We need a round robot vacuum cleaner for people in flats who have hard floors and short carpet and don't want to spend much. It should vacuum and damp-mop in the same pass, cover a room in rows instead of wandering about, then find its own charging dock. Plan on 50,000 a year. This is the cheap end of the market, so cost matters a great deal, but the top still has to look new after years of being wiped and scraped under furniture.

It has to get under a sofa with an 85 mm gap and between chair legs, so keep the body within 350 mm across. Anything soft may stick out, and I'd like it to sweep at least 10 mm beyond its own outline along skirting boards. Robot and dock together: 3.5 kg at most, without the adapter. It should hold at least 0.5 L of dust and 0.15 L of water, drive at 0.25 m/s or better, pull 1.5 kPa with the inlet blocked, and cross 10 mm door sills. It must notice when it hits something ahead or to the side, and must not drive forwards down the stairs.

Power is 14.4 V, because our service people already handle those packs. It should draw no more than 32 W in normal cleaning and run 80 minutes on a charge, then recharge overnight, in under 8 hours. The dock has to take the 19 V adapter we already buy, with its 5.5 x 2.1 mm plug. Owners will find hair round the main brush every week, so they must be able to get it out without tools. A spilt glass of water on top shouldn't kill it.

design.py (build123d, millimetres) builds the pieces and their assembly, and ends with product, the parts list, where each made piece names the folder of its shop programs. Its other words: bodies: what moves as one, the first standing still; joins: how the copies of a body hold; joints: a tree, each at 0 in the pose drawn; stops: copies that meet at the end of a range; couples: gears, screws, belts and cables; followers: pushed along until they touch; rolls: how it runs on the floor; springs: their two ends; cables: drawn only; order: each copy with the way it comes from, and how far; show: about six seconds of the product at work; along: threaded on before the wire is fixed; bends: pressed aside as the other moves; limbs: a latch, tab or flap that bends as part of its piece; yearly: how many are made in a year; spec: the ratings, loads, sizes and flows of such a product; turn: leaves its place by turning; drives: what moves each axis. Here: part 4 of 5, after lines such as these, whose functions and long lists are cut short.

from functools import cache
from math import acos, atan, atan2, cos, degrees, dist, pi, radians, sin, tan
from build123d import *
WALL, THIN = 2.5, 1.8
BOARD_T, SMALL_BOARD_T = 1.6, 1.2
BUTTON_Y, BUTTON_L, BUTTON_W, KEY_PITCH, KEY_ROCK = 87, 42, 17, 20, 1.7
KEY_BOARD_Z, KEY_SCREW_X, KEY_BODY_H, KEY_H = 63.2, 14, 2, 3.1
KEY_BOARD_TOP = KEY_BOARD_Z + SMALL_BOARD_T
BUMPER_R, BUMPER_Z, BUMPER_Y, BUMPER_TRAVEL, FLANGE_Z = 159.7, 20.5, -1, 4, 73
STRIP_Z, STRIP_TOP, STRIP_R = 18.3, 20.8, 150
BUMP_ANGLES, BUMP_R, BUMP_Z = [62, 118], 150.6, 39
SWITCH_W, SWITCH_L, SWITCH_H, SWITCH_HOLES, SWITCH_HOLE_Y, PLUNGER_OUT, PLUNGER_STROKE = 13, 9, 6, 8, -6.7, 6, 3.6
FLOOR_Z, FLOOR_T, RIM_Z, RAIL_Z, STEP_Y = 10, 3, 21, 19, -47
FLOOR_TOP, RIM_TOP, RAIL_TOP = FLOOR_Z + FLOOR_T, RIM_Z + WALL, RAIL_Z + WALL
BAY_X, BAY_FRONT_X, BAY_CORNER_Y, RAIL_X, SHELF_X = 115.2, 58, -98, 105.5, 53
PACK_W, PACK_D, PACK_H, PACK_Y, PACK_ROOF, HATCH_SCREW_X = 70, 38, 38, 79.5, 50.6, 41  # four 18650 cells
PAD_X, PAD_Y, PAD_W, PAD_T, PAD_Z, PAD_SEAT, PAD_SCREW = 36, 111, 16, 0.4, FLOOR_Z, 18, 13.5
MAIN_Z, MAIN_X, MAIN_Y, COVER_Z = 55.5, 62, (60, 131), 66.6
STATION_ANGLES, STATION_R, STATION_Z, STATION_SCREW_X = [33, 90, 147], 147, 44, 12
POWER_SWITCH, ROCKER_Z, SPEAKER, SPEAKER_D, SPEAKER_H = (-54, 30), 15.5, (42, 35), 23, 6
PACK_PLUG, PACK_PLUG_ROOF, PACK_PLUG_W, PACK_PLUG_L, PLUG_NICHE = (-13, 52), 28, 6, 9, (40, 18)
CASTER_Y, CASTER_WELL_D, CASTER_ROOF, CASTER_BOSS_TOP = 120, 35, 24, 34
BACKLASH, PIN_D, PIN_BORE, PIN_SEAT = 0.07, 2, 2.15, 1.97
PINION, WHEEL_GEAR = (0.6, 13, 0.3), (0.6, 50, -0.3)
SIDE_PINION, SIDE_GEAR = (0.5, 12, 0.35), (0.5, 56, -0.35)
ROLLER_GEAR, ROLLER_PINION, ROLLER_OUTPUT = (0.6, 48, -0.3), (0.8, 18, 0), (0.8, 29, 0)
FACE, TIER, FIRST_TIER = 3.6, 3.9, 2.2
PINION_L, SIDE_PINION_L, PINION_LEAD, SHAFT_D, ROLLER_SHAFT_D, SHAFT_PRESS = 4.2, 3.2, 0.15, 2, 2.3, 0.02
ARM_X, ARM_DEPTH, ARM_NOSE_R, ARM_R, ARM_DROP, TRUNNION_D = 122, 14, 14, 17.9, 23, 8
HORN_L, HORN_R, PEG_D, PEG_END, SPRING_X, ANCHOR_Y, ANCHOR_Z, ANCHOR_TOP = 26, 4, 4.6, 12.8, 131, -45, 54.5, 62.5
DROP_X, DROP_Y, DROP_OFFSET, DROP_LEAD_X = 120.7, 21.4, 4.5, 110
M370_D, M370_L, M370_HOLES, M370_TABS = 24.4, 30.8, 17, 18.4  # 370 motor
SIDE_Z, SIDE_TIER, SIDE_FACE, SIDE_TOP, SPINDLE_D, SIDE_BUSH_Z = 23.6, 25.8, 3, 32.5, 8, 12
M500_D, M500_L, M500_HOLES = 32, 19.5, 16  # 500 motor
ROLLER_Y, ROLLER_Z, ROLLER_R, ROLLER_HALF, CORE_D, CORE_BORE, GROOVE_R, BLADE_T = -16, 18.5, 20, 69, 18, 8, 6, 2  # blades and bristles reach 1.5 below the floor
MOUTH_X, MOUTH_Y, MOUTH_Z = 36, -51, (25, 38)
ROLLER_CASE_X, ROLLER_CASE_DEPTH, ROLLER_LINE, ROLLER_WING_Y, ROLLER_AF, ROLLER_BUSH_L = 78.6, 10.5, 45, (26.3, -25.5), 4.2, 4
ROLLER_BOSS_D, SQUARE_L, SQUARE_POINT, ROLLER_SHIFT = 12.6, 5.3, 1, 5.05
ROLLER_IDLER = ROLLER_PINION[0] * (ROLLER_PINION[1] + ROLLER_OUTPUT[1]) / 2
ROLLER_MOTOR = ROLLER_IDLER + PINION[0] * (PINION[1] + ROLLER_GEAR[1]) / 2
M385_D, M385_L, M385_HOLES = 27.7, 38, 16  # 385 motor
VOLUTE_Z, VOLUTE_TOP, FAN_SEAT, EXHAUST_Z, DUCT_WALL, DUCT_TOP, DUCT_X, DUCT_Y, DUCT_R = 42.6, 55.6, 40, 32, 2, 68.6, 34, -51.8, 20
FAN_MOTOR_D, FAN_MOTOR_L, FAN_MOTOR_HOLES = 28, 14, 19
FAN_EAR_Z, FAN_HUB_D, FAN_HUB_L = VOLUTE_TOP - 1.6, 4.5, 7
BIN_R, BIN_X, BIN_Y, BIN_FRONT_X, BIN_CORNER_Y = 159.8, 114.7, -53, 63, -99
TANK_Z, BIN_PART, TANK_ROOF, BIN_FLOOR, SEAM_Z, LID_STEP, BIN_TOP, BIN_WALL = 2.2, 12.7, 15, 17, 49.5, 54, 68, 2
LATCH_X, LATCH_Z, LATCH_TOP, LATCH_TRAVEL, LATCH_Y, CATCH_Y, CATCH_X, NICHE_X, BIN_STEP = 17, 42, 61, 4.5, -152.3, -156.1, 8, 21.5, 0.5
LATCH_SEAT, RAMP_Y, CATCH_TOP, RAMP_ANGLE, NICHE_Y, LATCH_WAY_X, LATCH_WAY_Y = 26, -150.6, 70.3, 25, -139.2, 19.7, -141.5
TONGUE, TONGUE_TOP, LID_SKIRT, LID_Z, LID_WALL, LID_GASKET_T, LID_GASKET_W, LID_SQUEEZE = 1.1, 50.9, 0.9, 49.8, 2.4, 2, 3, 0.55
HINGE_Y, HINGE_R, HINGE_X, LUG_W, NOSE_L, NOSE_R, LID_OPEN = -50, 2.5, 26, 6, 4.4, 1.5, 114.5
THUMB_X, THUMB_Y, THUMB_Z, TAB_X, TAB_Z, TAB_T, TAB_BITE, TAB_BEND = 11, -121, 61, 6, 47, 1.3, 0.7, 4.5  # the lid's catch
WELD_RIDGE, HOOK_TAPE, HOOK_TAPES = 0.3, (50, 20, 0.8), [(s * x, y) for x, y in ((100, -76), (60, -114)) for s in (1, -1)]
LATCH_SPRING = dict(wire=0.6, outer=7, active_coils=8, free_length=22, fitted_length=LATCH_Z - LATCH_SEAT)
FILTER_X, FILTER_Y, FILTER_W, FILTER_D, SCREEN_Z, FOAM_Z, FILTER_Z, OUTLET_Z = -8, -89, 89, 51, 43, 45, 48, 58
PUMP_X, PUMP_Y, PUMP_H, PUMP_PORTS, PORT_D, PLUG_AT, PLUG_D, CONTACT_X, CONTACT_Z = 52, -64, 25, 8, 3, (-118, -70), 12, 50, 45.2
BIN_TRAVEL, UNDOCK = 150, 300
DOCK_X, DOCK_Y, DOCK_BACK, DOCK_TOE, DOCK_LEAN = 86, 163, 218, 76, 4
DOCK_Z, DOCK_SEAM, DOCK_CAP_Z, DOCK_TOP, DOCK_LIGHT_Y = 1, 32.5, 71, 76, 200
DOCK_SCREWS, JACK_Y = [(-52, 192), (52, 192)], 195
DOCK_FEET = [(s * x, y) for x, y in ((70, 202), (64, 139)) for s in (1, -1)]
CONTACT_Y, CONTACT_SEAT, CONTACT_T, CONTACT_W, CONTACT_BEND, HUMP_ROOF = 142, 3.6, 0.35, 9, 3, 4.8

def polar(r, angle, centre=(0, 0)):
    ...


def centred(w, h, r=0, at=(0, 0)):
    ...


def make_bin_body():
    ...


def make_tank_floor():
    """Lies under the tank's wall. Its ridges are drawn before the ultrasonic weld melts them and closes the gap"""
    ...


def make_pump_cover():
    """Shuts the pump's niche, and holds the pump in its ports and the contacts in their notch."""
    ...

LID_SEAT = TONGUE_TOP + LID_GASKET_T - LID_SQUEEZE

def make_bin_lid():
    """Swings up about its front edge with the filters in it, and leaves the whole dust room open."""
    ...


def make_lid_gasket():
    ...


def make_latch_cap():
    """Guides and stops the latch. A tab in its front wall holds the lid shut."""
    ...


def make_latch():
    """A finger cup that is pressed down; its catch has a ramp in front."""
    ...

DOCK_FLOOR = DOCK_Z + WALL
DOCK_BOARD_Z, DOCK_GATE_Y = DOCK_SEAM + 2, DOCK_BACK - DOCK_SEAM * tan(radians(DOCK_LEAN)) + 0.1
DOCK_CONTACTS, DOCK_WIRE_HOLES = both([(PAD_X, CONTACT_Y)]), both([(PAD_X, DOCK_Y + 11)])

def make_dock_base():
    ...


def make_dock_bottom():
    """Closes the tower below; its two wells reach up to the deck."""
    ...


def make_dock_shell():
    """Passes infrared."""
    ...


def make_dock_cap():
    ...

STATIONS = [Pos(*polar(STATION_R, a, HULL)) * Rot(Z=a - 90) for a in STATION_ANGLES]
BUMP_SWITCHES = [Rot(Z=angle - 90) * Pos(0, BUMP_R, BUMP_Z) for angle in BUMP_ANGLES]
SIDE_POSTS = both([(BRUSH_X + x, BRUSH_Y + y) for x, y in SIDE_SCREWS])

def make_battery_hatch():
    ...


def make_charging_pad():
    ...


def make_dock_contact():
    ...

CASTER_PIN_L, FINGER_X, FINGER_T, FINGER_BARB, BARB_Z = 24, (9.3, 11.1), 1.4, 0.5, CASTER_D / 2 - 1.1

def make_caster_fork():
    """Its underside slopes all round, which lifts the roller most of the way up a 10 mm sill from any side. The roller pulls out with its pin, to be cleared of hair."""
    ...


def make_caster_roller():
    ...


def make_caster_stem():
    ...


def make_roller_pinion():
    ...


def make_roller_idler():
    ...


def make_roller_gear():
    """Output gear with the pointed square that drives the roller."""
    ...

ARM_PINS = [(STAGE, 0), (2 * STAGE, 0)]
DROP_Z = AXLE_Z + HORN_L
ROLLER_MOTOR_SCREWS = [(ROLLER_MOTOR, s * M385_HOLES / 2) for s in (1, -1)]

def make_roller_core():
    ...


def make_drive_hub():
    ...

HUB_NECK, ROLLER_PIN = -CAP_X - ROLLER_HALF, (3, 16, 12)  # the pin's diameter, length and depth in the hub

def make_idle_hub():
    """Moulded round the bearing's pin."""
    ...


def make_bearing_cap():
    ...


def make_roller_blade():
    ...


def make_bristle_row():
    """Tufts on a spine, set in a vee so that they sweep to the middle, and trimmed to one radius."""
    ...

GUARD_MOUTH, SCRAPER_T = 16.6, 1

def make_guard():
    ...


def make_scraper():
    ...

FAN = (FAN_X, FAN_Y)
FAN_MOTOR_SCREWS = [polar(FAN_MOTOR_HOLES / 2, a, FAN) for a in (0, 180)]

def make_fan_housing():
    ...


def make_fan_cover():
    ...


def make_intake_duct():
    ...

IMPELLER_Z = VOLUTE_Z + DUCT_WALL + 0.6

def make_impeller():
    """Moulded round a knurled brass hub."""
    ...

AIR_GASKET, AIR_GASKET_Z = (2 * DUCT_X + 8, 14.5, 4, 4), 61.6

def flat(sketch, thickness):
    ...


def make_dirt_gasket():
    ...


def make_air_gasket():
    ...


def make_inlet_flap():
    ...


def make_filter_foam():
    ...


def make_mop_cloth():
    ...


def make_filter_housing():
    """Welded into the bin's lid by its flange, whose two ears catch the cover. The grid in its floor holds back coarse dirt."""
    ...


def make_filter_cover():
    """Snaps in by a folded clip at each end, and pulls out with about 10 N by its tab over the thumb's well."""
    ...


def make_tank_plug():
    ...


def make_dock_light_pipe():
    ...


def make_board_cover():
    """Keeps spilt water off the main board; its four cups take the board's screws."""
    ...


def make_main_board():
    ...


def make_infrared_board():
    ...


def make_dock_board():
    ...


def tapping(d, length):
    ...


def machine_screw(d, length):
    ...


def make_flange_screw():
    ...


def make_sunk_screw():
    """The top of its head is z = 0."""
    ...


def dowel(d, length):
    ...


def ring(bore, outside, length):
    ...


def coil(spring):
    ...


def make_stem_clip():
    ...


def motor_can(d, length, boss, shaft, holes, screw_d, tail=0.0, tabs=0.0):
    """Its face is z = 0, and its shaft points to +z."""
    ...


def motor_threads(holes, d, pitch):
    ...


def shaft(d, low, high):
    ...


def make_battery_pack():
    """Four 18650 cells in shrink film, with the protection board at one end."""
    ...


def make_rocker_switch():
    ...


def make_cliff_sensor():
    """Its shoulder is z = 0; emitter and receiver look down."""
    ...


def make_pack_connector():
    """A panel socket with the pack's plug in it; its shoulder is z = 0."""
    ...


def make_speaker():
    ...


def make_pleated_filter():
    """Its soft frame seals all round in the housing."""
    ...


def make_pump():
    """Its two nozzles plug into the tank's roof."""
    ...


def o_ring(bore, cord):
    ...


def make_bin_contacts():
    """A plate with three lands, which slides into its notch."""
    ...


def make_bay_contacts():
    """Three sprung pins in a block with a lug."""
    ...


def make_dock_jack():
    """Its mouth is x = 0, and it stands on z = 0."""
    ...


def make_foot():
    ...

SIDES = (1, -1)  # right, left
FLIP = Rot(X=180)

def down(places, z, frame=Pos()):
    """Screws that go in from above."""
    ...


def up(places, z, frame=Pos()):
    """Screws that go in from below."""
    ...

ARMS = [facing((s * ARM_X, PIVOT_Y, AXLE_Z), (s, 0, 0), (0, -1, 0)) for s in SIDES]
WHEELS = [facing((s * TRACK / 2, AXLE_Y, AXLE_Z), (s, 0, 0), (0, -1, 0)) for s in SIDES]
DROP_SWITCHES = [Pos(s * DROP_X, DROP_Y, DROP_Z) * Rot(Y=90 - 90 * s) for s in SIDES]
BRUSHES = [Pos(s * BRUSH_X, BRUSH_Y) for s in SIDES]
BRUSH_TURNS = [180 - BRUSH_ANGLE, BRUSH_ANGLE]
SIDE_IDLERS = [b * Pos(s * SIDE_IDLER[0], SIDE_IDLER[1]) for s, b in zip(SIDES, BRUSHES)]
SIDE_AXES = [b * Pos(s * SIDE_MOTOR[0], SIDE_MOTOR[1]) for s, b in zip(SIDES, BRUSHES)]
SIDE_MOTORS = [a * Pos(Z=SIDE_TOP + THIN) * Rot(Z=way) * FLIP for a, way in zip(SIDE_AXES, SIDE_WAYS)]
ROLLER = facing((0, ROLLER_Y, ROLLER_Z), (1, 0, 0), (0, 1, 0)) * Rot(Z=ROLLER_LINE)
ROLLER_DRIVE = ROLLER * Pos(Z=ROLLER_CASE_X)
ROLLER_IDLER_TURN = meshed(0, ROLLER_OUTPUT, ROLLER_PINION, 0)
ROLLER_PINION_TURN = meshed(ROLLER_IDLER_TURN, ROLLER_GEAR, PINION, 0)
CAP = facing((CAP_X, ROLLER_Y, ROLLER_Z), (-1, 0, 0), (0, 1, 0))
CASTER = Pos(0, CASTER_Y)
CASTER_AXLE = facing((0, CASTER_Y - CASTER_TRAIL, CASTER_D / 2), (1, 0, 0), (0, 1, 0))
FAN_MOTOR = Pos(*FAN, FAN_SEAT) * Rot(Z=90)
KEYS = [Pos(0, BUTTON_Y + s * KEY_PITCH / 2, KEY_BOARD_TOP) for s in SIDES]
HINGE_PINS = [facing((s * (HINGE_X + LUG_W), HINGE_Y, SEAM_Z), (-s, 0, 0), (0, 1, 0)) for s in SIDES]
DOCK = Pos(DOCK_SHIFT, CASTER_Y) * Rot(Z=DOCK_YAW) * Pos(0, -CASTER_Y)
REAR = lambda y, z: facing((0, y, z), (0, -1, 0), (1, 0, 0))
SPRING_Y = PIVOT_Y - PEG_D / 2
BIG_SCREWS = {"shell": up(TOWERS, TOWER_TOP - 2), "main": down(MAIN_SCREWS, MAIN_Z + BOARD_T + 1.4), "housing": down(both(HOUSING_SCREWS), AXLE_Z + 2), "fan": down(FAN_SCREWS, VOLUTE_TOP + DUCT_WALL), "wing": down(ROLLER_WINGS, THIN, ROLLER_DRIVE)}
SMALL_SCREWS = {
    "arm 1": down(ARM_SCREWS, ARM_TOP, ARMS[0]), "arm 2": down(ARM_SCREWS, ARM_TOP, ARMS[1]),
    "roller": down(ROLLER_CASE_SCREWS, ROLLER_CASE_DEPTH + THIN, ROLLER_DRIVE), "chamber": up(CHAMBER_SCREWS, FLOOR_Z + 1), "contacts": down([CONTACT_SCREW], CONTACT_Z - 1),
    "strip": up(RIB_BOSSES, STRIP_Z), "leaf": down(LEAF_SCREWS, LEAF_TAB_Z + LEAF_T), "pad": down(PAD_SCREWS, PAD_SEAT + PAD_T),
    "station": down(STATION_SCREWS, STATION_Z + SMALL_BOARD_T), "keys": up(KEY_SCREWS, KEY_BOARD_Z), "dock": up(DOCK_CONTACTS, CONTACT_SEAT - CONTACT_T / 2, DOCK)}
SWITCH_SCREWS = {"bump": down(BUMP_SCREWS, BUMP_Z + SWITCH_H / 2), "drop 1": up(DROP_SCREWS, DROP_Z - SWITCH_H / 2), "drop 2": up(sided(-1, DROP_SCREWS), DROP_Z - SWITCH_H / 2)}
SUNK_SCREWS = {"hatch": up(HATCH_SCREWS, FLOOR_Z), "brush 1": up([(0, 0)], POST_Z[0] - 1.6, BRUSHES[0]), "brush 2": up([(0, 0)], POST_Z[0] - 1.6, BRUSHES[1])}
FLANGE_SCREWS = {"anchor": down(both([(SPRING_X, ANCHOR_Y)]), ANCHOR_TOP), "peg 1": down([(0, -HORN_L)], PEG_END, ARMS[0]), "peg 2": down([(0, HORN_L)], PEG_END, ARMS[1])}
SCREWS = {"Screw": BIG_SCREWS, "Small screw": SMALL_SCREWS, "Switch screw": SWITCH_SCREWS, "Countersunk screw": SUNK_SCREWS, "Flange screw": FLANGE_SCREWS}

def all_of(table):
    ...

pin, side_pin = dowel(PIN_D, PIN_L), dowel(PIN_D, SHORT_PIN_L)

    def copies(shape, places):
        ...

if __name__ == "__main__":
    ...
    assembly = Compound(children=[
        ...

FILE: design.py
        ROLLER_DRIVE * Pos(ROLLER_MOTOR) * motor_can(M385_D, M385_L, 10, ROLLER_SHAFT_D, M385_HOLES, 2.5, 2),  # Roller motor-1
        ROLLER_DRIVE * Pos(ROLLER_MOTOR) * shaft(ROLLER_SHAFT_D, -M385_L - 1.5, FIRST_TIER + PINION_L),  # Roller motor shaft-1
        ROLLER_DRIVE * Pos(ROLLER_MOTOR, 0, FIRST_TIER - 0.3) * Rot(Z=ROLLER_PINION_TURN) * make_roller_pinion(),  # Roller pinion-1
        ROLLER_DRIVE * Pos(ROLLER_IDLER, 0, FIRST_TIER) * Rot(Z=ROLLER_IDLER_TURN) * make_roller_idler(),  # Roller idler-1
        ROLLER_DRIVE * make_roller_gear(),  # Roller gear-1
        ROLLER_DRIVE * Pos(Z=THIN - ROLLER_BUSH_L) * ring(6.02, 9.04, ROLLER_BUSH_L),  # Roller bush-1
        ROLLER * make_roller_core(),  # Roller core-1
        ROLLER * Pos(Z=ROLLER_HALF) * make_drive_hub(),  # Drive hub-1
        ROLLER * FLIP * Pos(Z=ROLLER_HALF) * make_idle_hub(),  # Idle hub-1
        *copies(make_roller_blade(), [ROLLER * Rot(Z=a) * Rot(X=90) * Pos(Z=-BLADE_T / 2) for a in (0, 180)]),  # Roller blade
        *copies(make_bristle_row(), [ROLLER * Rot(Z=a) for a in (90, 270)]),  # Bristle row
        CAP * Pos(Z=-ROLLER_PIN[2]) * dowel(*ROLLER_PIN[:2]),  # Roller pin-1
        CAP * ring(3, 4.3, 3),  # Bearing inner ring-1
        CAP * ring(4.5, 7, 3),  # Bearing outer ring-1
        CAP * make_bearing_cap(),  # Bearing cap-1
        Pos() * make_guard(),  # Roller guard-1
        REAR(ROLLER_Y - GUARD_MOUTH - 1, 0) * make_scraper(),  # Scraper-1
        Pos() * make_fan_housing(),  # Fan housing-1
        Pos() * make_fan_cover(),  # Fan cover-1
        Pos() * make_intake_duct(),  # Intake duct-1
        FAN_MOTOR * motor_can(FAN_MOTOR_D, FAN_MOTOR_L, 8, SHAFT_D, FAN_MOTOR_HOLES, 2.5),  # Fan motor-1
        FAN_MOTOR * shaft(SHAFT_D, 1 - FAN_MOTOR_L, IMPELLER_Z + FAN_HUB_L - FAN_SEAT),  # Fan motor shaft-1
        Pos(*FAN, IMPELLER_Z) * make_impeller(),  # Impeller-1
        Pos(*FAN, IMPELLER_Z) * ring(SHAFT_D - SHAFT_PRESS, FAN_HUB_D, FAN_HUB_L),  # Impeller hub-1
        REAR(MOUTH_Y, sum(MOUTH_Z) / 2) * make_dirt_gasket(),  # Dirt gasket-1
        REAR(DUCT_Y, AIR_GASKET_Z) * make_air_gasket(),  # Air gasket-1
        CASTER * make_caster_fork(),  # Caster fork-1
        CASTER * make_caster_stem(),  # Caster stem-1
        CASTER * Pos(Z=CASTER_BOSS_TOP + 0.17) * make_stem_clip(),  # Stem clip-1
        CASTER_AXLE * make_caster_roller(),  # Caster roller-1
        CASTER_AXLE * Pos(Z=-CASTER_PIN_L / 2) * dowel(PIN_D, CASTER_PIN_L),  # Caster pin-1
        Pos(0, PACK_Y, FLOOR_Z + 2.4 + PACK_H / 2) * make_battery_pack(),  # Battery pack-1
        Pos(*PACK_PLUG, PACK_PLUG_ROOF + WALL) * make_pack_connector(),  # Pack connector-1
        Pos() * make_battery_hatch(),  # Battery hatch-1
        *copies(make_charging_pad(), [Pos(s * PAD_X, PAD_Y) * Rot(Z=90 - 90 * s) for s in SIDES]),  # Charging pad
        Pos(Z=MAIN_Z) * make_main_board(),  # Main board-1
        Pos() * make_board_cover(),  # Board cover-1
        *copies(make_infrared_board(), [s * Pos(Z=STATION_Z) for s in STATIONS]),  # Infrared board
        *copies(make_cliff_sensor(), [s * Pos(Z=RIM_TOP) for s in STATIONS]),  # Cliff sensor
        Pos(*POWER_SWITCH, ROCKER_Z) * FLIP * make_rocker_switch(),  # Power switch-1
        Pos(*SPEAKER, FLOOR_TOP) * make_speaker(),  # Speaker-1
        Pos(CONTACT_X, BIN_Y, CONTACT_Z) * make_bay_contacts(),  # Bay contacts-1
        Pos() * make_bin_body(),  # Bin body-1
        Pos() * make_bin_lid(),  # Bin lid-1
        Pos(Z=LID_SEAT - LID_GASKET_T) * make_lid_gasket(),  # Lid gasket-1
        *copies(side_pin, HINGE_PINS),  # Hinge pin
        Pos() * make_latch_cap(),  # Latch cap-1
        Pos() * make_pump_cover(),  # Pump cover-1
        Pos() * make_tank_floor(),  # Tank floor-1
        *copies(flat(centred(*HOOK_TAPE[:2]), HOOK_TAPE[2]), down(HOOK_TAPES, TANK_Z)),  # Hook tape
        Pos() * make_latch(),  # Bin latch-1
        Pos(0, LATCH_Y, LATCH_SEAT) * coil(LATCH_SPRING),  # Latch spring-1
        Pos() * make_filter_housing(),  # Filter housing-1
        Pos(Z=FOAM_Z) * make_filter_foam(),  # Foam filter-1
        Pos() * make_pleated_filter(),  # Pleated filter-1
        Pos() * make_filter_cover(),  # Filter cover-1
        REAR(BIN_Y - BIN_WALL - 0.55, sum(MOUTH_Z) / 2) * make_inlet_flap(),  # Inlet flap-1
        Pos(*PLUG_AT, BIN_FLOOR) * make_tank_plug(),  # Tank plug-1
        Pos(PUMP_X, PUMP_Y, BIN_FLOOR) * make_pump(),  # Water pump-1
        *copies(o_ring(PORT_D, 1), [Pos(PUMP_X, PUMP_Y + s * PUMP_PORTS / 2, BIN_FLOOR - 0.8) for s in SIDES]),  # Port seal
        Pos(CONTACT_X, BIN_Y, CONTACT_Z) * make_bin_contacts(),  # Bin contacts-1
        Pos() * make_mop_cloth(),  # Mop cloth-1
        DOCK * make_dock_base(),  # Dock base-1
        DOCK * make_dock_bottom(),  # Dock bottom-1
        DOCK * make_dock_shell(),  # Dock shell-1
        DOCK * make_dock_cap(),  # Dock cap-1
        DOCK * Pos(Z=DOCK_BOARD_Z) * make_dock_board(),  # Dock board-1
        DOCK * Pos(DOCK_X - 3.6, JACK_Y, DOCK_BOARD_Z + BOARD_T) * make_dock_jack(),  # Dock jack-1
        DOCK * Pos(0, DOCK_LIGHT_Y, DOCK_BOARD_Z + BOARD_T + 2) * make_dock_light_pipe(),  # Dock light pipe-1
        *copies(make_dock_contact(), [DOCK * Pos(*p, CONTACT_SEAT) * Rot(Z=90) for p in DOCK_CONTACTS]),  # Dock contact
        *copies(make_foot(), down(DOCK_FEET, DOCK_Z, DOCK)),  # Dock foot
        *copies(tapping(2.9, 16), up(DOCK_SCREWS, DOCK_SEAM - 4, DOCK)),  # Dock screw
        *copies(tapping(2.9, 9.5), all_of(BIG_SCREWS)),  # Screw
        *copies(tapping(2.9, 19), down(SIDE_POSTS, SIDE_TOP + THIN)),  # Long screw
        *copies(tapping(2.2, 6.5), all_of(SMALL_SCREWS)),  # Small screw
        *copies(tapping(2.2, 11), all_of(SWITCH_SCREWS)),  # Switch screw
        *copies(make_sunk_screw(), all_of(SUNK_SCREWS)),  # Countersunk screw
        *copies(make_flange_screw(), all_of(FLANGE_SCREWS)),  # Flange screw
        *copies(machine_screw(3, 5), [a * Pos(0, s * M370_HOLES / 2, THIN) for a in ARMS for s in SIDES]),  # Wheel motor screw
        *copies(machine_screw(2, 4), [m * Pos(0, s * M500_HOLES / 2, THIN) for m in SIDE_MOTORS for s in SIDES]),  # Brush motor screw
        *copies(machine_screw(2.5, 5), down(ROLLER_MOTOR_SCREWS, THIN, ROLLER_DRIVE) + down(FAN_MOTOR_SCREWS, FAN_SEAT + DUCT_WALL)),  # Motor screw
    ])


# ---------------------------------------------------------------- the product

UP, DOWN, AHEAD, ASTERN, RIGHT, LEFT = [0, 0, 1], [0, 0, -1], [0, 1, 0], [0, -1, 0], [1, 0, 0], [-1, 0, 0]
HANDS = [(1, "right", 1), (2, "left", -1)]  # copy number, name, side
WHEEL_RATIO, SIDE_RATIO = WHEEL_GEAR[1] / PINION[1], SIDE_GEAR[1] / SIDE_PINION[1]
SWAY_ARM, SWAY, SWAY_BACK = 250, 0.28, 2.57  # pushed back so far, the bumper swings 2 mm to either side at its nose
WHITE, BLACK, SMOKE, GREY, DOCK_BLACK, MASK = "#f4f3f5 plastic", "#1d1d20 plastic", "#38363c plastic", "#8c8c98 plastic", "#2c2927 plastic", "#1e6b38 plastic"


def named(piece, *numbers):
    return [f"{piece}-{n}" for n in numbers]


def screws(piece, seat):
    """The copies of a screw that sit at one seat."""
    seats = [key for key, places in SCREWS[piece].items() for _ in places]
    return [f"{piece}-{k + 1}" for k, key in enumerate(seats) if key == seat]


def at(place, *point):
    return [round(v, 3) for v in (place * Pos(*point)).position]


def made(folder, material, finish, **more):
    return {"folder": folder, "material": material, "finish": finish, **more}


def bought(name, material, finish, grams, **more):
    return {"bought": name, "material": material, "finish": finish, "grams": grams, **more}


def unit(fixed, moving, name, material, finish, grams, **more):
    return {fixed: bought(name, material, finish, grams[0], **more), moving: bought(name, material, finish, grams[1])}


def hinge(name, on, where, axis, **more):
    return {"name": name, "type": "hinge", "on": on, "moves": name, "at": where, "axis": axis, **more}


def slide(name, on, where, axis, travel, **more):
    return {"name": name, "type": "slide", "on": on, "moves": name, "at": where, "axis": axis, "range": travel, **more}


def gears(follows, drive, ratio, follower, driver):
    return {"follows": follows, "drive": drive, "ratio": -ratio, "between": [follower, driver]}


def put(copies, way=None, travel=30, **more):
    return {"put": [copies] if isinstance(copies, str) else copies, **({"from": way, "travel": travel} if way else {}), **more}


def group(name, way, travel, *steps):
    return [{"group": name, "steps": list(steps)}, put("@" + name, way, travel)]


def lead(d, colours, *points, side=1, bodies=()):
    """A bundle d across, with a core of each colour; bodies names those of its first points that aren't on the frame."""
    points = [Vector(side * x, y, z) for x, y, z in points]
    ways = [(points[min(k + 1, len(points) - 1)] - points[max(k - 1, 0)]).normalized() for k in range(len(points))]
    sides = [Plane(points[0], z_dir=ways[0]).x_dir]
    for way in ways[1:]:
        sides.append((sides[-1] - way * way.dot(sides[-1])).normalized())
    count, owners = len(colours), [*bodies, *["frame"] * len(points)]
    core = round(d / (1 + 1 / sin(pi / count)), 1) if count > 1 else d
    shifts = [polar((d - core) / 2, 360 * k / count) for k in range(count)]
    return [{"d": core, "finish": f"{colour} rubber",
             "through": [[owner, [round(c, 2) for c in p + across * u + way.cross(across) * v], [round(c, 3) for c in way]] for owner, p, way, across in zip(owners, points, ways, sides)]}
            for colour, (u, v) in zip(colours, shifts)]


def wheel_module(n, hand, s):
    out, inward, title = [s, 0, 0], [-s, 0, 0], hand.title()
    return [
        *group(f"{hand} arm", UP, 70,
               put(f"{title} arm case-1"), put([f"Axle bush-{2 * n - 1}", *named("Gear pin", 2 * n - 1, 2 * n)], out),
               put([f"Wheel motor-{n}", f"Wheel motor shaft-{n}"], inward), put(named("Wheel motor screw", 2 * n - 1, 2 * n), out), put(f"Wheel pinion-{n}", out),
               put(f"Encoder board-{n}", inward), put(f"Encoder magnet-{n}", inward), put(f"Wheel idler-{2 * n - 1}", out), put(f"Wheel idler-{2 * n}", out),
               *group(f"{hand} axle", out, 40, put(f"Wheel axle-{n}"), put(f"Wheel gear-{n}", out)),
               *group(f"{hand} arm cover", out, 30, put(f"Arm cover-{n}"), put(f"Axle bush-{2 * n}", inward)),
               put(screws("Small screw", f"arm {n}") + screws("Flange screw", f"peg {n}"), out),
               *group(f"{hand} wheel", inward, 30, put(f"Wheel-{n}"), put(f"Tyre-{n}", out))),
        *group(f"{hand} housing", UP, 50, put(f"{title} wheel housing-1"), put([f"Drop switch-{n}", f"Drop plunger-{n}"], DOWN, 40), put(screws("Switch screw", f"drop {n}"), DOWN, 40)),
    ]


def brush_drive(n, hand, s):
    title = hand.title()
    return group(f"{hand} brush drive", UP, 70,
                 put(f"{title} brush case-1"), put(f"Spindle bush-{n}", DOWN), put(f"Spindle seal-{n}", DOWN), put(f"Short gear pin-{n}", UP), put(f"Brush spindle-{n}", UP, 40), put(f"Brush idler-{n}", UP),
                 *group(f"{hand} brush motor", UP, 30, put(f"{title} brush cover-1"), put([f"Brush motor-{n}", f"Brush motor shaft-{n}"], UP), put(named("Brush motor screw", 2 * n - 1, 2 * n), DOWN), put(f"Brush pinion-{n}", DOWN)))


def side_brush(n, hand, s):
    tufts = [put(f"Bristle tuft-{3 * n - 2 + k}", [*polar(1, BRUSH_TURNS[n - 1] + 120 * k), 0], 15) for k in range(3)]
    return [*group(f"{hand} brush", DOWN, 20, put(f"Brush hub-{n}"), *tufts), put(screws("Countersunk screw", f"brush {n}"), DOWN)]


ROLLER_WAY = lambda a: [0, *polar(1, ROLLER_LINE + a)]
POWER, SWITCHED = ["red", "black"], ["white", "black"]
POWER_AND_SIGNAL = [*POWER, "yellow"]
PLUG_Z = MAIN_Z + BOARD_T + 2.4
SOCKETS = {"wheel": 80, "brush": 94, "station": 106, "bump": 117}  # y on both side edges of the main board
REAR_SOCKETS = {"switch": -42, "keys": -10, "speaker": 1, "bin": 10.5, "fan": 27, "roller": 41}  # x on its rear edge
FRONT_SOCKETS = {"station": -8, "charge": 14}
PACK_SOCKET = (-27, 70)
TAPES = named("Hook tape", 1, 2, 3, 4)
DOCK_PARTS = ["Dock base-1", "Dock bottom-1", "Dock shell-1", "Dock cap-1", "Dock board-1", "Dock jack-1", "Dock light pipe-1", *named("Dock contact", 1, 2), *named("Dock foot", 1, 2, 3, 4), *named("Dock screw", 1, 2), *screws("Small screw", "dock")]


def side_socket(key):
    return [(MAIN_X + 4, SOCKETS[key], PLUG_Z), (MAIN_X - 1, SOCKETS[key], PLUG_Z - 0.8)]


def rear_socket(key):
    return [(REAR_SOCKETS[key], MAIN_Y[0] - 3.5, PLUG_Z), (REAR_SOCKETS[key], MAIN_Y[0] + 1, PLUG_Z - 0.8)]


def front_socket(key):
    return [(FRONT_SOCKETS[key], MAIN_Y[1] + 3.5, PLUG_Z - 1), (FRONT_SOCKETS[key], MAIN_Y[1] - 1, PLUG_Z - 0.8)]


BODY_STEPS = [
    put("Chassis-1"),
    put([*named("Charging pad", 1, 2), *named("Cliff sensor", 1, 2, 3), "Speaker-1", "Pack connector-1"], UP, 70), put(screws("Small screw", "pad"), UP, 60), put("Power switch-1", DOWN),
    *group("caster", DOWN, 40, put("Caster fork-1"), put("Caster stem-1", DOWN, 35), *group("caster roller", DOWN, 20, put("Caster roller-1"), put("Caster pin-1", RIGHT))),
    put("Stem clip-1", path=[[-6, 0, 0], [0, 0, 40]]),
    *[step for hand in HANDS for step in wheel_module(*hand)],
    put(screws("Screw", "housing"), UP, 50), put(named("Suspension spring", 1, 2), UP), put(screws("Flange screw", "anchor"), UP),
    *group("brush chamber", UP, 70, put("Brush chamber-1"),
           *group("roller drive", RIGHT, 70, put("Roller gear case-1"), put(["Roller bush-1", "Short gear pin-3"], RIGHT), put(["Roller motor-1", "Roller motor shaft-1"], LEFT), put(named("Motor screw", 1, 2), RIGHT),
                  put("Roller pinion-1", RIGHT), put("Roller idler-1", RIGHT), put("Roller gear-1", RIGHT), put("Roller gear cover-1", RIGHT), put(screws("Small screw", "roller"), RIGHT)),
           put(screws("Screw", "wing"), RIGHT), put("Bay contacts-1", UP), put(screws("Small screw", "contacts"), UP), put("Dirt gasket-1", ASTERN)),
    put(screws("Small screw", "chamber"), DOWN),
    *[step for hand in HANDS for step in brush_drive(*hand)], put(named("Long screw", 1, 2, 3, 4), UP, 60),
    *group("fan", UP, 60, put("Fan housing-1"), put(["Fan motor-1", "Fan motor shaft-1"], DOWN), put(named("Motor screw", 3, 4), UP), *group("impeller", UP, 30, put("Impeller-1"), put("Impeller hub-1", UP))),
    *group("duct", UP, 30, put("Fan cover-1"), put("Intake duct-1", UP), put("Air gasket-1", ASTERN)), put(screws("Screw", "fan"), UP),
    put(["Right leaf spring-1", "Left leaf spring-1", *named("Infrared board", 1, 2, 3)], UP, 50), put(screws("Small screw", "leaf") + screws("Small screw", "station"), UP, 50),
    *[put([f"Bump switch-{n}", f"Bump plunger-{n}"], UP, 50) for n in (1, 2)], put(screws("Switch screw", "bump"), UP, 50),
    *group("bumper", UP, 60, put("Bumper-1"), put("Bumper window-1", AHEAD), put("Bumper bead-1", AHEAD)),
    put("Bumper strip-1", DOWN), put(screws("Small screw", "strip"), DOWN),
    put("Main board-1", UP), put("Board cover-1", UP), put(screws("Screw", "main"), UP),
    *group("top", UP, 70, put("Upper shell-1"), put("Top glass-1", UP), put("Light guide-1", DOWN, 60), *group("button", DOWN, 60, put("Button-1"), put("Button seal-1", DOWN)),
           *group("keys", DOWN, 60, put("Key board-1"), *[put([f"Key switch-{n}", f"Key plunger-{n}"], UP) for n in (1, 2)]), put(screws("Small screw", "keys"), DOWN, 60)),
    put(screws("Screw", "shell"), DOWN, 60),
    put("Battery pack-1", DOWN, 55), put("Battery hatch-1", DOWN), put(screws("Countersunk screw", "hatch"), DOWN),
    {"group": "roller", "steps": [put("Roller core-1"), *[put(f"{piece}-{n}", ROLLER_WAY(a + 180 * (n - 1))) for piece, a in (("Roller blade", 0), ("Bristle row", 90)) for n in (1, 2)],
                                  put("Drive hub-1", RIGHT), put("Idle hub-1", LEFT), put("Roller pin-1", LEFT), put(["Bearing inner ring-1", "Bearing outer ring-1"], LEFT), put("Bearing cap-1", LEFT)]},
    put("@roller", path=[[-ROLLER_SHIFT, 0, 0], [0, 0, -45]]),
    *group("guard", DOWN, 30, put("Roller guard-1"), put("Scraper-1", DOWN)),
    *[step for hand in HANDS for step in side_brush(*hand)],
]

product = {
    "name": "Robot vacuum and mop with charging dock",
    "yearly": 50000,
    "pieces": {
        "Chassis": made("chassis", "ABS", BLACK),
        "Upper shell": made("upper_shell", "ABS", WHITE),
        "Top glass": bought("toughened glass disc 297 x 3, white backed", "glass", "#dfe2e6 paint", 510),
        "Button": made("button", "PC", "#eceef1 plastic"),
        "Button seal": made("button_seal", "rubber EPDM", "black rubber"),
        "Light guide": made("light_guide", "PC", "clear"),
        "Key board": made("key_board", "FR4", MASK),
        **unit("Key switch", "Key plunger", "tactile switch 6 x 6 x 3.1, 12 V 50 mA, 0.25 mm travel", "PA6", BLACK, (0.2, 0.05)),
        "Bumper": made("bumper", "ABS", WHITE),
        "Bumper window": made("bumper_window", "PC", "#2b2a2b plastic"),
        "Bumper bead": made("bumper_bead", "rubber EPDM", "#f1ece9 plastic"),
        "Bumper strip": made("bumper_strip", "ABS", WHITE),
        "Right leaf spring": made("leaf_right", "stainless spring steel 301", "stainless steel", flexible=True),
        "Left leaf spring": made("leaf_left", "stainless spring steel 301", "stainless steel", flexible=True),
        **unit("Bump switch", "Bump plunger", "detector switch 30 V 0.1 A, centre plunger, 0.5 N, trips at 1 of 3.6 mm", "PA6", BLACK, (1, 0.1)),
        **unit("Drop switch", "Drop plunger", "detector switch 30 V 0.1 A, end plunger, trips at 1 of 3.6 mm", "PA6", BLACK, (1, 0.1)),
        "Right arm case": made("arm_case_right", "ABS", BLACK),
        "Left arm case": made("arm_case_left", "ABS", BLACK),
        "Arm cover": made("arm_cover", "ABS", BLACK),
        **unit("Wheel motor", "Wheel motor shaft", "DC motor 370, 12 V 2.5 W, 5000 rpm, with tail shaft", "steel", "zinc steel", (55, 1.1), threads=motor_threads(M370_HOLES, 3, 0.5)),
        "Wheel pinion": made("wheel_pinion", "brass C360", "brass"),
        "Encoder board": made("encoder_board", "FR4", MASK),
        "Encoder magnet": bought("plastic-bonded ring magnet 13 x 2 x 2.5, 14 poles", "ferrite", "dark grey paint", 1.3),
        "Wheel idler": made("wheel_idler", "acetal (POM)", WHITE),
        "Gear pin": {"bought": "ISO2338 2x16"},
        "Short gear pin": {"bought": "ISO2338 2x12"},
        "Wheel gear": made("wheel_gear", "PA6", "#e8e2cf plastic"),
        "Wheel axle": made("wheel_axle", "stainless steel 304", "stainless steel"),
        "Axle bush": bought("sintered bronze bush 5 x 8 x 3", "sintered bronze", "bronze", 0.6),
        "Wheel": made("wheel", "ABS", BLACK),
        "Tyre": made("tyre", "TPE", "black rubber"),
        "Right wheel housing": made("wheel_housing_right", "ABS", GREY),
        "Left wheel housing": made("wheel_housing_left", "ABS", GREY),
        "Suspension spring": made("suspension_spring", "stainless steel 304", "stainless steel"),
        "Right brush case": made("side_case_right", "ABS", BLACK),
        "Left brush case": made("side_case_left", "ABS", BLACK),
        # The brush covers close the side brushes' gear cases; the motors' own carbon brushes are inside their cans
        "Right brush cover": made("side_cover_right", "acetal (POM)", BLACK),
        "Left brush cover": made("side_cover_left", "acetal (POM)", BLACK),
        **unit("Brush motor", "Brush motor shaft", "DC motor 500, 12 V 1.2 W, 3600 rpm", "steel", "#d9b23c plastic", (45, 0.6), threads=motor_threads(M500_HOLES, 2, 0.4)),
        "Brush pinion": made("side_pinion", "brass C360", "brass"),
        "Brush idler": made("side_idler", "acetal (POM)", WHITE),
        "Brush spindle": made("side_spindle", "PA6", "#e8e2cf plastic"),
        "Spindle bush": bought("sintered bronze bush 8 x 11 x 6", "sintered bronze", "bronze", 1.8),
        "Spindle seal": bought("felt ring seal for an 8 mm shaft, 11 x 1.5", "felt", "grey paint", 0.05),
        "Brush hub": made("brush_hub", "TPU", BLACK),
        "Bristle tuft": bought("nylon bristle tuft 3 x 61", "PA6", "#b9ab9c plastic", 0.6),
        "Brush chamber": made("brush_chamber", "ABS", BLACK),
        "Roller gear case": made("roller_case", "PBT-GF30", BLACK),
        "Roller gear cover": made("roller_cover", "acetal (POM)", BLACK),
        **unit("Roller motor", "Roller motor shaft", "DC motor 385, 14.4 V 11 W, 7200 rpm", "steel", "zinc steel", (78, 1.5), threads=motor_threads(M385_HOLES, 2.5, 0.45)),
        "Roller pinion": made("roller_pinion", "brass C360", "brass"),
        "Roller idler": made("roller_idler", "acetal (POM)", WHITE),
        "Roller gear": made("roller_gear", "PA6", "#e8e2cf plastic"),
        "Roller bush": bought("sintered bronze bush 6 x 9 x 4", "sintered bronze", "bronze", 1),
        "Roller core": made("roller_core", "ABS", GREY),
        "Drive hub": made("drive_hub", "ABS", GREY),
        "Idle hub": made("idle_hub", "ABS", GREY),
        "Roller blade": made("roller_blade", "rubber EPDM", "#e07a20 plastic"),
        "Bristle row": bought("nylon strip brush 138 x 13.5", "PA6", BLACK, 3),
        "Roller pin": {"bought": "ISO2338 3x16"},
        "Bearing inner ring": {"bought": "BEARING 683"},
        "Bearing outer ring": {"bought": "BEARING 683"},
        "Bearing cap": made("bearing_cap", "acetal (POM)", GREY),
        "Roller guard": made("guard", "ABS", GREY),
        "Scraper": made("scraper", "rubber EPDM", "black rubber"),
        "Fan housing": made("fan_housing", "ABS", GREY),
        "Fan cover": made("fan_cover", "ABS", GREY),
        "Intake duct": made("intake_duct", "ABS", GREY),
        **unit("Fan motor", "Fan motor shaft", "vented brushless motor with driver, 14.4 V 17 W, 18000 rpm", "steel", "zinc steel", (45, 0.6), threads=motor_threads(FAN_MOTOR_HOLES, 2.5, 0.45)),
        "Impeller": made("impeller", "PBT-GF30", BLACK),
        "Impeller hub": bought("knurled brass insert bush 1.98 x 4.5 x 7", "brass", "brass", 0.8),
        "Dirt gasket": made("dirt_gasket", "foam", "black rubber"),
        "Air gasket": made("air_gasket", "foam", "black rubber"),
        "Caster fork": made("caster_fork", "acetal (POM)", BLACK),
        "Caster stem": made("caster_stem", "cold-heading steel C10C", "zinc steel"),
        "Stem clip": {"bought": "DIN6799 3.2"},
        "Caster roller": made("caster_roller", "PA6", WHITE),
        "Caster pin": {"bought": "ISO2338 2x24"},
        "Battery pack": bought("lithium-ion battery pack 14.4 V 3350 mAh, four 18650 cells, with protection and thermistor", "steel", "#2a62c9 plastic", 208),
        "Pack connector": bought("snap-in panel socket with latching plug, 3 poles, 10 A", "PA6", WHITE, 1.5),
        "Battery hatch": made("battery_hatch", "ABS", BLACK),
        "Charging pad": made("charging_pad", "brass C260", "nickel"),
        "Main board": made("main_board", "FR4", MASK),
        "Board cover": made("board_cover", "ABS", BLACK),
        "Infrared board": made("infrared_board", "FR4", MASK),
        "Cliff sensor": bought("reflective infrared sensor 3.3 V, snap-in", "PC", BLACK, 2),
        "Power switch": bought("rocker switch 21 x 15, 6 A, snap-in", "PA6", BLACK, 4),
        "Speaker": bought("speaker 23 mm, 8 ohm 1 W", "steel", "zinc steel", 6),
        "Bay contacts": bought("spring pin connector, 3 poles, 2 A", "PA6", BLACK, 1),
        "Bin body": made("bin_body", "ABS", SMOKE),
        "Bin lid": made("bin_lid", "ABS", SMOKE),
        "Lid gasket": made("lid_gasket", "foam", "black rubber"),
        "Hinge pin": bought("half-length taper grooved pin ISO 8745 2 x 12", "stainless steel 304", "stainless steel", 0.3),
        "Latch cap": made("latch_cap", "ABS", SMOKE),
        "Pump cover": made("pump_cover", "ABS", SMOKE),
        "Tank floor": made("tank_floor", "ABS", SMOKE),
        "Hook tape": bought("self-adhesive hook tape 20 wide, 50 long", "PA6", BLACK, 0.4),
        "Bin latch": made("latch", "ABS", GREY),
        "Latch spring": made("latch_spring", "stainless steel 304", "stainless steel"),
        "Filter housing": made("filter_housing", "ABS", SMOKE),
        "Foam filter": made("filter_foam", "foam", "black rubber"),
        "Pleated filter": bought("pleated HEPA filter element 90.5 x 52.5 x 10 in a soft frame", "TPE", WHITE, 14),  # the pleats are paper
        "Filter cover": made("filter_cover", "ABS", SMOKE),
        "Inlet flap": made("inlet_flap", "rubber EPDM", "black rubber"),
        "Tank plug": made("tank_plug", "silicone", GREY),
        "Water pump": bought("diaphragm pump with check valves, 3.3 V 0.5 W", "PP", WHITE, 12),
        "Port seal": {"bought": "ORING 3x1"},
        "Bin contacts": bought("contact plate connector, 3 poles, 2 A", "PA6", BLACK, 0.6),
        "Mop cloth": made("mop_cloth", "felt", "#d8d8dc plastic"),
        "Dock base": made("dock_base", "ABS", DOCK_BLACK),
        "Dock bottom": made("dock_bottom", "ABS", DOCK_BLACK),
        "Dock shell": made("dock_shell", "PC", DOCK_BLACK),
        "Dock cap": made("dock_cap", "PC", DOCK_BLACK),
        "Dock board": made("dock_board", "FR4", MASK),
        "Dock jack": bought("board-mounted DC jack for a 5.5 x 2.1 plug, 2 A", "PA6", BLACK, 2),
        "Dock light pipe": made("dock_light_pipe", "acrylic", "clear"),
        "Dock contact": made("dock_contact", "phosphor bronze", "nickel", flexible=True),
        "Dock foot": {"bought": "FOOT 10x1"},
        "Dock screw": {"bought": "TAPPING 2.9x16"},
        "Screw": {"bought": "TAPPING 2.9x9.5"},
        "Long screw": {"bought": "TAPPING 2.9x19"},
        "Small screw": {"bought": "TAPPING 2.2x6.5"},
        "Switch screw": {"bought": "TAPPING 2.2x11"},
        "Countersunk screw": bought("countersunk tapping screw ISO 7050 2.2 x 6.5", "steel", "zinc steel", 0.2, threads=[{"male": True, "d": 2.2, "pitch": -1, "from": [0, 0, -1.1], "to": [0, 0, -6.5]}]),
        "Flange screw": bought("flange head tapping screw 2.2 x 6.5", "steel", "zinc steel", 0.5, threads=[{"male": True, "d": 2.2, "pitch": -1, "from": [0, 0, 0], "to": [0, 0, -6.5]}]),
        "Wheel motor screw": {"bought": "ISO7045 M3x5"},  # all three motor screws come with a locking patch
        "Brush motor screw": {"bought": "ISO7045 M2x4"},
        "Motor screw": {"bought": "ISO7045 M2.5x5"},
    },
    "bodies": {
        "frame": ["Chassis-1"],
        "bumper": ["Bumper-1", "Bumper window-1", "Bumper bead-1", "Bumper strip-1", *screws("Small screw", "strip")],
        "button": ["Button-1"], "start key": ["Key plunger-1"], "home key": ["Key plunger-2"],
        "caster": ["Caster fork-1", "Caster stem-1", "Stem clip-1", "Caster pin-1"], "caster roller": ["Caster roller-1"],
        "roller": ["Roller gear-1", "Roller core-1", "Drive hub-1", "Idle hub-1", "Roller pin-1", "Bearing inner ring-1", *named("Roller blade", 1, 2), *named("Bristle row", 1, 2)],
        "roller idler": ["Roller idler-1"], "roller rotor": ["Roller motor shaft-1", "Roller pinion-1"],
        "fan": ["Fan motor shaft-1", "Impeller-1", "Impeller hub-1"],
        "bin": ["Bin body-1", "Tank floor-1", "Latch cap-1", "Pump cover-1", "Latch spring-1", "Inlet flap-1", "Tank plug-1", "Water pump-1", "Bin contacts-1", *named("Port seal", 1, 2), *named("Hinge pin", 1, 2), *TAPES],
        "lid": ["Bin lid-1", "Lid gasket-1", "Filter housing-1", "Foam filter-1", "Pleated filter-1", "Filter cover-1"], "cloth": ["Mop cloth-1"],
        "latch": ["Bin latch-1"], "dock": DOCK_PARTS,
        **{f"{hand} {body}": copies for n, hand, s in HANDS for body, copies in {
            "arm": [f"{hand.title()} arm case-1", f"Arm cover-{n}", f"Wheel motor-{n}", f"Encoder board-{n}", *[f"{piece}-{k}" for piece in ("Gear pin", "Axle bush", "Wheel motor screw") for k in (2 * n - 1, 2 * n)], *screws("Small screw", f"arm {n}"), *screws("Flange screw", f"peg {n}")],
            "wheel": [f"Wheel-{n}", f"Tyre-{n}", f"Wheel axle-{n}", f"Wheel gear-{n}"],
            "second idler": [f"Wheel idler-{2 * n}"], "first idler": [f"Wheel idler-{2 * n - 1}"],
            "wheel rotor": [f"Wheel motor shaft-{n}", f"Wheel pinion-{n}", f"Encoder magnet-{n}"],
            "brush": [f"Brush spindle-{n}", f"Brush hub-{n}", *named("Bristle tuft", 3 * n - 2, 3 * n - 1, 3 * n), *screws("Countersunk screw", f"brush {n}")],
            "brush idler": [f"Brush idler-{n}"], "brush rotor": [f"Brush motor shaft-{n}", f"Brush pinion-{n}"],
            "bump switch": [f"Bump plunger-{n}"], "drop switch": [f"Drop plunger-{n}"]}.items()},
    },
    "joins": [
        ["Top glass-1", "Upper shell-1", "glue"], ["Light guide-1", "Upper shell-1", "glue"], ["Button seal-1", "Upper shell-1", "glue"], ["Button seal-1", "Button-1", "glue"], ["Bumper window-1", "Bumper-1", "glue"], ["Bumper bead-1", "Bumper-1", "glue"],  # the glass lies on adhesive tape
        ["Intake duct-1", "Fan cover-1", "weld"], ["Impeller hub-1", "Impeller-1", "overmould"], ["Impeller hub-1", "Fan motor shaft-1", "press"], ["Air gasket-1", "Intake duct-1", "glue"], ["Dirt gasket-1", "Brush chamber-1", "glue"],
        ["Roller pinion-1", "Roller motor shaft-1", "press"], ["Short gear pin-3", "Roller gear case-1", "press"], ["Roller bush-1", "Roller gear case-1", "press"],  # all pinions are pressed on with retaining compound
        *[[copy, "Roller core-1", "glue"] for copy in ["Drive hub-1", "Idle hub-1", *named("Roller blade", 1, 2), *named("Bristle row", 1, 2)]],
        ["Roller pin-1", "Idle hub-1", "overmould"], ["Bearing inner ring-1", "Roller pin-1", "press"], ["Bearing outer ring-1", "Bearing cap-1", "press"],
        ["Roller guard-1", "Chassis-1", "snap"], ["Scraper-1", "Roller guard-1", "glue"],  # the guard pulls off with about 30 N
        ["Caster stem-1", "Caster fork-1", "press"], ["Caster pin-1", "Caster fork-1", "snap"],

        ["Power switch-1", "Chassis-1", "snap"], ["Pack connector-1", "Chassis-1", "snap"], ["Speaker-1", "Chassis-1", "glue"], *[[copy, "Chassis-1", "snap"] for copy in named("Cliff sensor", 1, 2, 3)],
        ["Inlet flap-1", "Bin body-1", "glue"], ["Tank plug-1", "Bin body-1", "press"],  # the flap is bonded along its top edge only, and the air bends it open
        *[[copy, "Bin body-1", "weld"] for copy in ("Tank floor-1", "Latch cap-1", "Pump cover-1")], ["Filter housing-1", "Bin lid-1", "weld"],
        *[[copy, "Bin body-1", "press"] for copy in named("Hinge pin", 1, 2)], ["Lid gasket-1", "Bin lid-1", "glue"],
        ["Pleated filter-1", "Filter housing-1", "press"], ["Filter cover-1", "Filter housing-1", "snap"],
        *[[copy, "Tank floor-1", "glue"] for copy in TAPES],
        ["Dock jack-1", "Dock board-1", "solder"], ["Dock cap-1", "Dock shell-1", "weld"], ["Dock light pipe-1", "Dock shell-1", "glue"],
        *[[f"Dock foot-{n}", "Dock bottom-1" if n < 3 else "Dock base-1", "glue"] for n in (1, 2, 3, 4)],
        *[join for n, hand, s in HANDS for join in (
            [f"Key switch-{n}", "Key board-1", "solder"], [f"Encoder board-{n}", f"Wheel motor-{n}", "solder"],
            [f"Wheel pinion-{n}", f"Wheel motor shaft-{n}", "press"], [f"Encoder magnet-{n}", f"Wheel motor shaft-{n}", "glue"],
            *[[f"Gear pin-{k}", f"{hand.title()} arm case-1", "press"] for k in (2 * n - 1, 2 * n)],
            [f"Axle bush-{2 * n - 1}", f"{hand.title()} arm case-1", "press"], [f"Axle bush-{2 * n}", f"Arm cover-{n}", "press"],
            [f"Wheel gear-{n}", f"Wheel axle-{n}", "press"], [f"Wheel-{n}", f"Wheel axle-{n}", "press"], [f"Tyre-{n}", f"Wheel-{n}", "press"],
            [f"Brush pinion-{n}", f"Brush motor shaft-{n}", "press"],
            *[[f"{piece}-{n}", f"{hand.title()} brush case-1", "press"] for piece in ("Short gear pin", "Spindle bush", "Spindle seal")],
            *[[f"Bristle tuft-{3 * n - k}", f"Brush hub-{n}", "overmould"] for k in range(3)])],
    ],
    "joints": [
        *[joint for n, hand, s in HANDS for joint in (
            hinge(f"{hand} arm", "frame", at(ARMS[n - 1], 0, 0, 0), RIGHT, range=[0, ARM_DROP], lifted=True),
            hinge(f"{hand} wheel", f"{hand} arm", at(WHEELS[n - 1], 0, 0, 0), LEFT),
            hinge(f"{hand} second idler", f"{hand} arm", at(ARMS[n - 1], *ARM_PINS[1], FIRST_TIER + TIER), LEFT),
            hinge(f"{hand} first idler", f"{hand} arm", at(ARMS[n - 1], *ARM_PINS[0], FIRST_TIER), LEFT),
            hinge(f"{hand} wheel rotor", f"{hand} arm", at(ARMS[n - 1], 0, 0, 0), LEFT),
            hinge(f"{hand} brush", "frame", at(BRUSHES[n - 1], 0, 0, SIDE_BUSH_Z), [0, 0, s]),
            hinge(f"{hand} brush idler", "frame", at(SIDE_IDLERS[n - 1], 0, 0, SIDE_TIER), [0, 0, s]),
            hinge(f"{hand} brush rotor", "frame", at(SIDE_AXES[n - 1], 0, 0, SIDE_TOP), [0, 0, s]),
            slide(f"{hand} bump switch", "frame", at(BUMP_SWITCHES[n - 1], 0, 0, 0), [*polar(-1, BUMP_ANGLES[n - 1]), 0], [0, PLUNGER_STROKE]),
            slide(f"{hand} drop switch", "frame", at(DROP_SWITCHES[n - 1], DROP_OFFSET, 0, 0), ASTERN, [0, PLUNGER_STROKE]))],
        hinge("roller", "frame", at(ROLLER, 0, 0, 0), LEFT),  # its underside sweeps back, up the scraper and into the spout
        hinge("roller idler", "frame", at(ROLLER_DRIVE, ROLLER_IDLER, 0, FIRST_TIER), LEFT),
        hinge("roller rotor", "frame", at(ROLLER_DRIVE, ROLLER_MOTOR, 0, 0), LEFT),
        hinge("fan", "frame", [*FAN, FAN_SEAT], UP),
        hinge("caster", "frame", [0, CASTER_Y, CASTER_ROOF], UP),
        hinge("caster roller", "caster", at(CASTER_AXLE, 0, 0, 0), LEFT),
        {**slide("bumper", "frame", [0, -SWAY_ARM, STRIP_TOP], ASTERN, {"slide": [0, BUMPER_TRAVEL], "turn": [-SWAY, SWAY]}, about=UP, after={"bumper.slide": SWAY_BACK}), "type": "turn-slide"},
        slide("bin", "frame", [0, BAY_CORNER_Y, RAIL_TOP], ASTERN, [0, BIN_TRAVEL], comes_out=True, after={"latch": LATCH_TRAVEL}),
        slide("latch", "bin", [0, LATCH_Y, LATCH_TOP], DOWN, [0, LATCH_TRAVEL]),
        hinge("lid", "bin", [0, HINGE_Y, SEAM_Z], LEFT, range=[0, LID_OPEN], holds_by=["lid catch", "Bin lid-1"], after={"latch": LATCH_TRAVEL, "bin": BIN_TRAVEL, "lid catch": TAB_BEND}),
        slide("cloth", "bin", [0, FILTER_Y, TANK_Z], DOWN, [0, 20], loose=True),  # it clings to the hook tape, and peels off to be washed
        slide("dock", "frame", [0, DOCK_Y, DOCK_FLOOR], AHEAD, [0, UNDOCK], loose=True),
        hinge("button", "frame", [0, BUTTON_Y, KEY_BOARD_TOP], LEFT, range=[-KEY_ROCK, KEY_ROCK], flexes="Button seal-1"),  # membrane and switches centre it, and the switches end its travel
        slide("start key", "frame", at(KEYS[0], 0, 0, KEY_BODY_H), DOWN, [0, 0.35]),
        slide("home key", "frame", at(KEYS[1], 0, 0, KEY_BODY_H), DOWN, [0, 0.35]),
    ],
    "limbs": [{"name": "lid catch", "of": "Latch cap-1", "box": [[-TAB_X - 0.5, NICHE_Y - TAB_T - 0.6, TAB_Z], [TAB_X + 0.5, NICHE_Y + 3, BIN_TOP]], "at": [0, NICHE_Y - TAB_T / 2, TAB_Z], "axis": RIGHT, "range": [0, TAB_BEND]}],
    "stops": [
        {"joint": "lid", "at": LID_OPEN, "between": ["Bin lid-1", "Bin body-1"]},
        *[stop for n, hand, s in HANDS for stop in (
            {"joint": f"{hand} arm", "at": 0, "between": [f"Arm cover-{n}", f"{hand.title()} wheel housing-1"]},
            {"joint": f"{hand} arm", "at": ARM_DROP, "between": [f"{hand.title()} arm case-1", f"{hand.title()} wheel housing-1"]})],
        *[{"joint": "bumper.slide", "at": end, "between": ["Bumper strip-1", "Chassis-1"]} for end in (0, BUMPER_TRAVEL)],
        {"joint": "latch", "at": 0, "between": ["Bin latch-1", "Latch cap-1"]}, {"joint": "latch", "at": LATCH_TRAVEL, "between": ["Bin latch-1", "Bin body-1"]},
    ],
    "couples": [
        *[couple for n, hand, s in HANDS for couple in (
            gears(f"{hand} second idler", f"{hand} wheel", WHEEL_RATIO, f"Wheel idler-{2 * n}", f"Wheel gear-{n}"),
            gears(f"{hand} first idler", f"{hand} second idler", WHEEL_RATIO, f"Wheel idler-{2 * n - 1}", f"Wheel idler-{2 * n}"),
            gears(f"{hand} wheel rotor", f"{hand} first idler", WHEEL_RATIO, f"Wheel pinion-{n}", f"Wheel idler-{2 * n - 1}"),
            gears(f"{hand} brush idler", f"{hand} brush", SIDE_RATIO, f"Brush idler-{n}", f"Brush spindle-{n}"),
            gears(f"{hand} brush rotor", f"{hand} brush idler", SIDE_RATIO, f"Brush pinion-{n}", f"Brush idler-{n}"))],
        gears("roller idler", "roller", ROLLER_OUTPUT[1] / ROLLER_PINION[1], "Roller idler-1", "Roller gear-1"),
        gears("roller rotor", "roller idler", ROLLER_GEAR[1] / PINION[1], "Roller pinion-1", "Roller idler-1"),
    ],
    "followers": [
        *[follower for n, hand, s in HANDS for follower in (
            {"joint": f"{hand} bump switch", "between": [f"Bump plunger-{n}", "Bumper window-1"], "toward": -1},
            {"joint": f"{hand} drop switch", "between": [f"Drop plunger-{n}", f"{hand.title()} arm case-1"], "toward": -1})],
        {"joint": "start key", "between": ["Key plunger-1", "Button-1"], "toward": -1}, {"joint": "home key", "between": ["Key plunger-2", "Button-1"], "toward": -1},
    ],
    "springs": [
        *[{"copy": f"Suspension spring-{n}", "from": [f"{hand} arm", [s * SPRING_X, SPRING_Y, DROP_Z]], "to": ["frame", [s * SPRING_X, ANCHOR_Y + PEG_D / 2, DROP_Z]]} for n, hand, s in HANDS],
        {"copy": "Latch spring-1", "from": ["bin", [0, LATCH_Y, LATCH_SEAT]], "to": ["latch", [0, LATCH_Y, LATCH_Z]]},
    ],
    "bends": [["Right leaf spring-1", "Bumper-1"], ["Left leaf spring-1", "Bumper-1"],
              *[[f"Dock contact-{n}", f"Charging pad-{n}"] for n in (1, 2)]],
    # Wheels: 3 mN m x 56.9 x 0.7 rated, and the driver's limit at the peak. Brushes: 2 mN m x 21.8 x 0.75. Roller: 9 mN m x 5.95 x 0.8. Fan: 12 W at the shaft, about 1.7 kPa shut off.
    "drives": [
        *[drive for n, hand, s in HANDS for drive in (
            {"joint": f"{hand} wheel", "by": [f"Wheel motor-{n}", f"Wheel motor shaft-{n}"], "rated": 0.12, "peak": 0.4, "speed": 528},
            {"joint": f"{hand} brush", "by": [f"Brush motor-{n}", f"Brush motor shaft-{n}"], "rated": 0.03, "peak": 0.09, "speed": 990})],
        {"joint": "roller", "by": ["Roller motor-1", "Roller motor shaft-1"], "rated": 0.04, "peak": 0.15, "speed": 7260},
        {"joint": "fan", "by": ["Fan motor-1", "Fan motor shaft-1"], "rated": 0.0065, "peak": 0.015, "speed": 108000},
    ],
    "rolls": {"along": AHEAD, "wheels": [["right wheel", "Tyre-1"], ["left wheel", "Tyre-2"], ["caster roller", "Caster roller-1"]]},
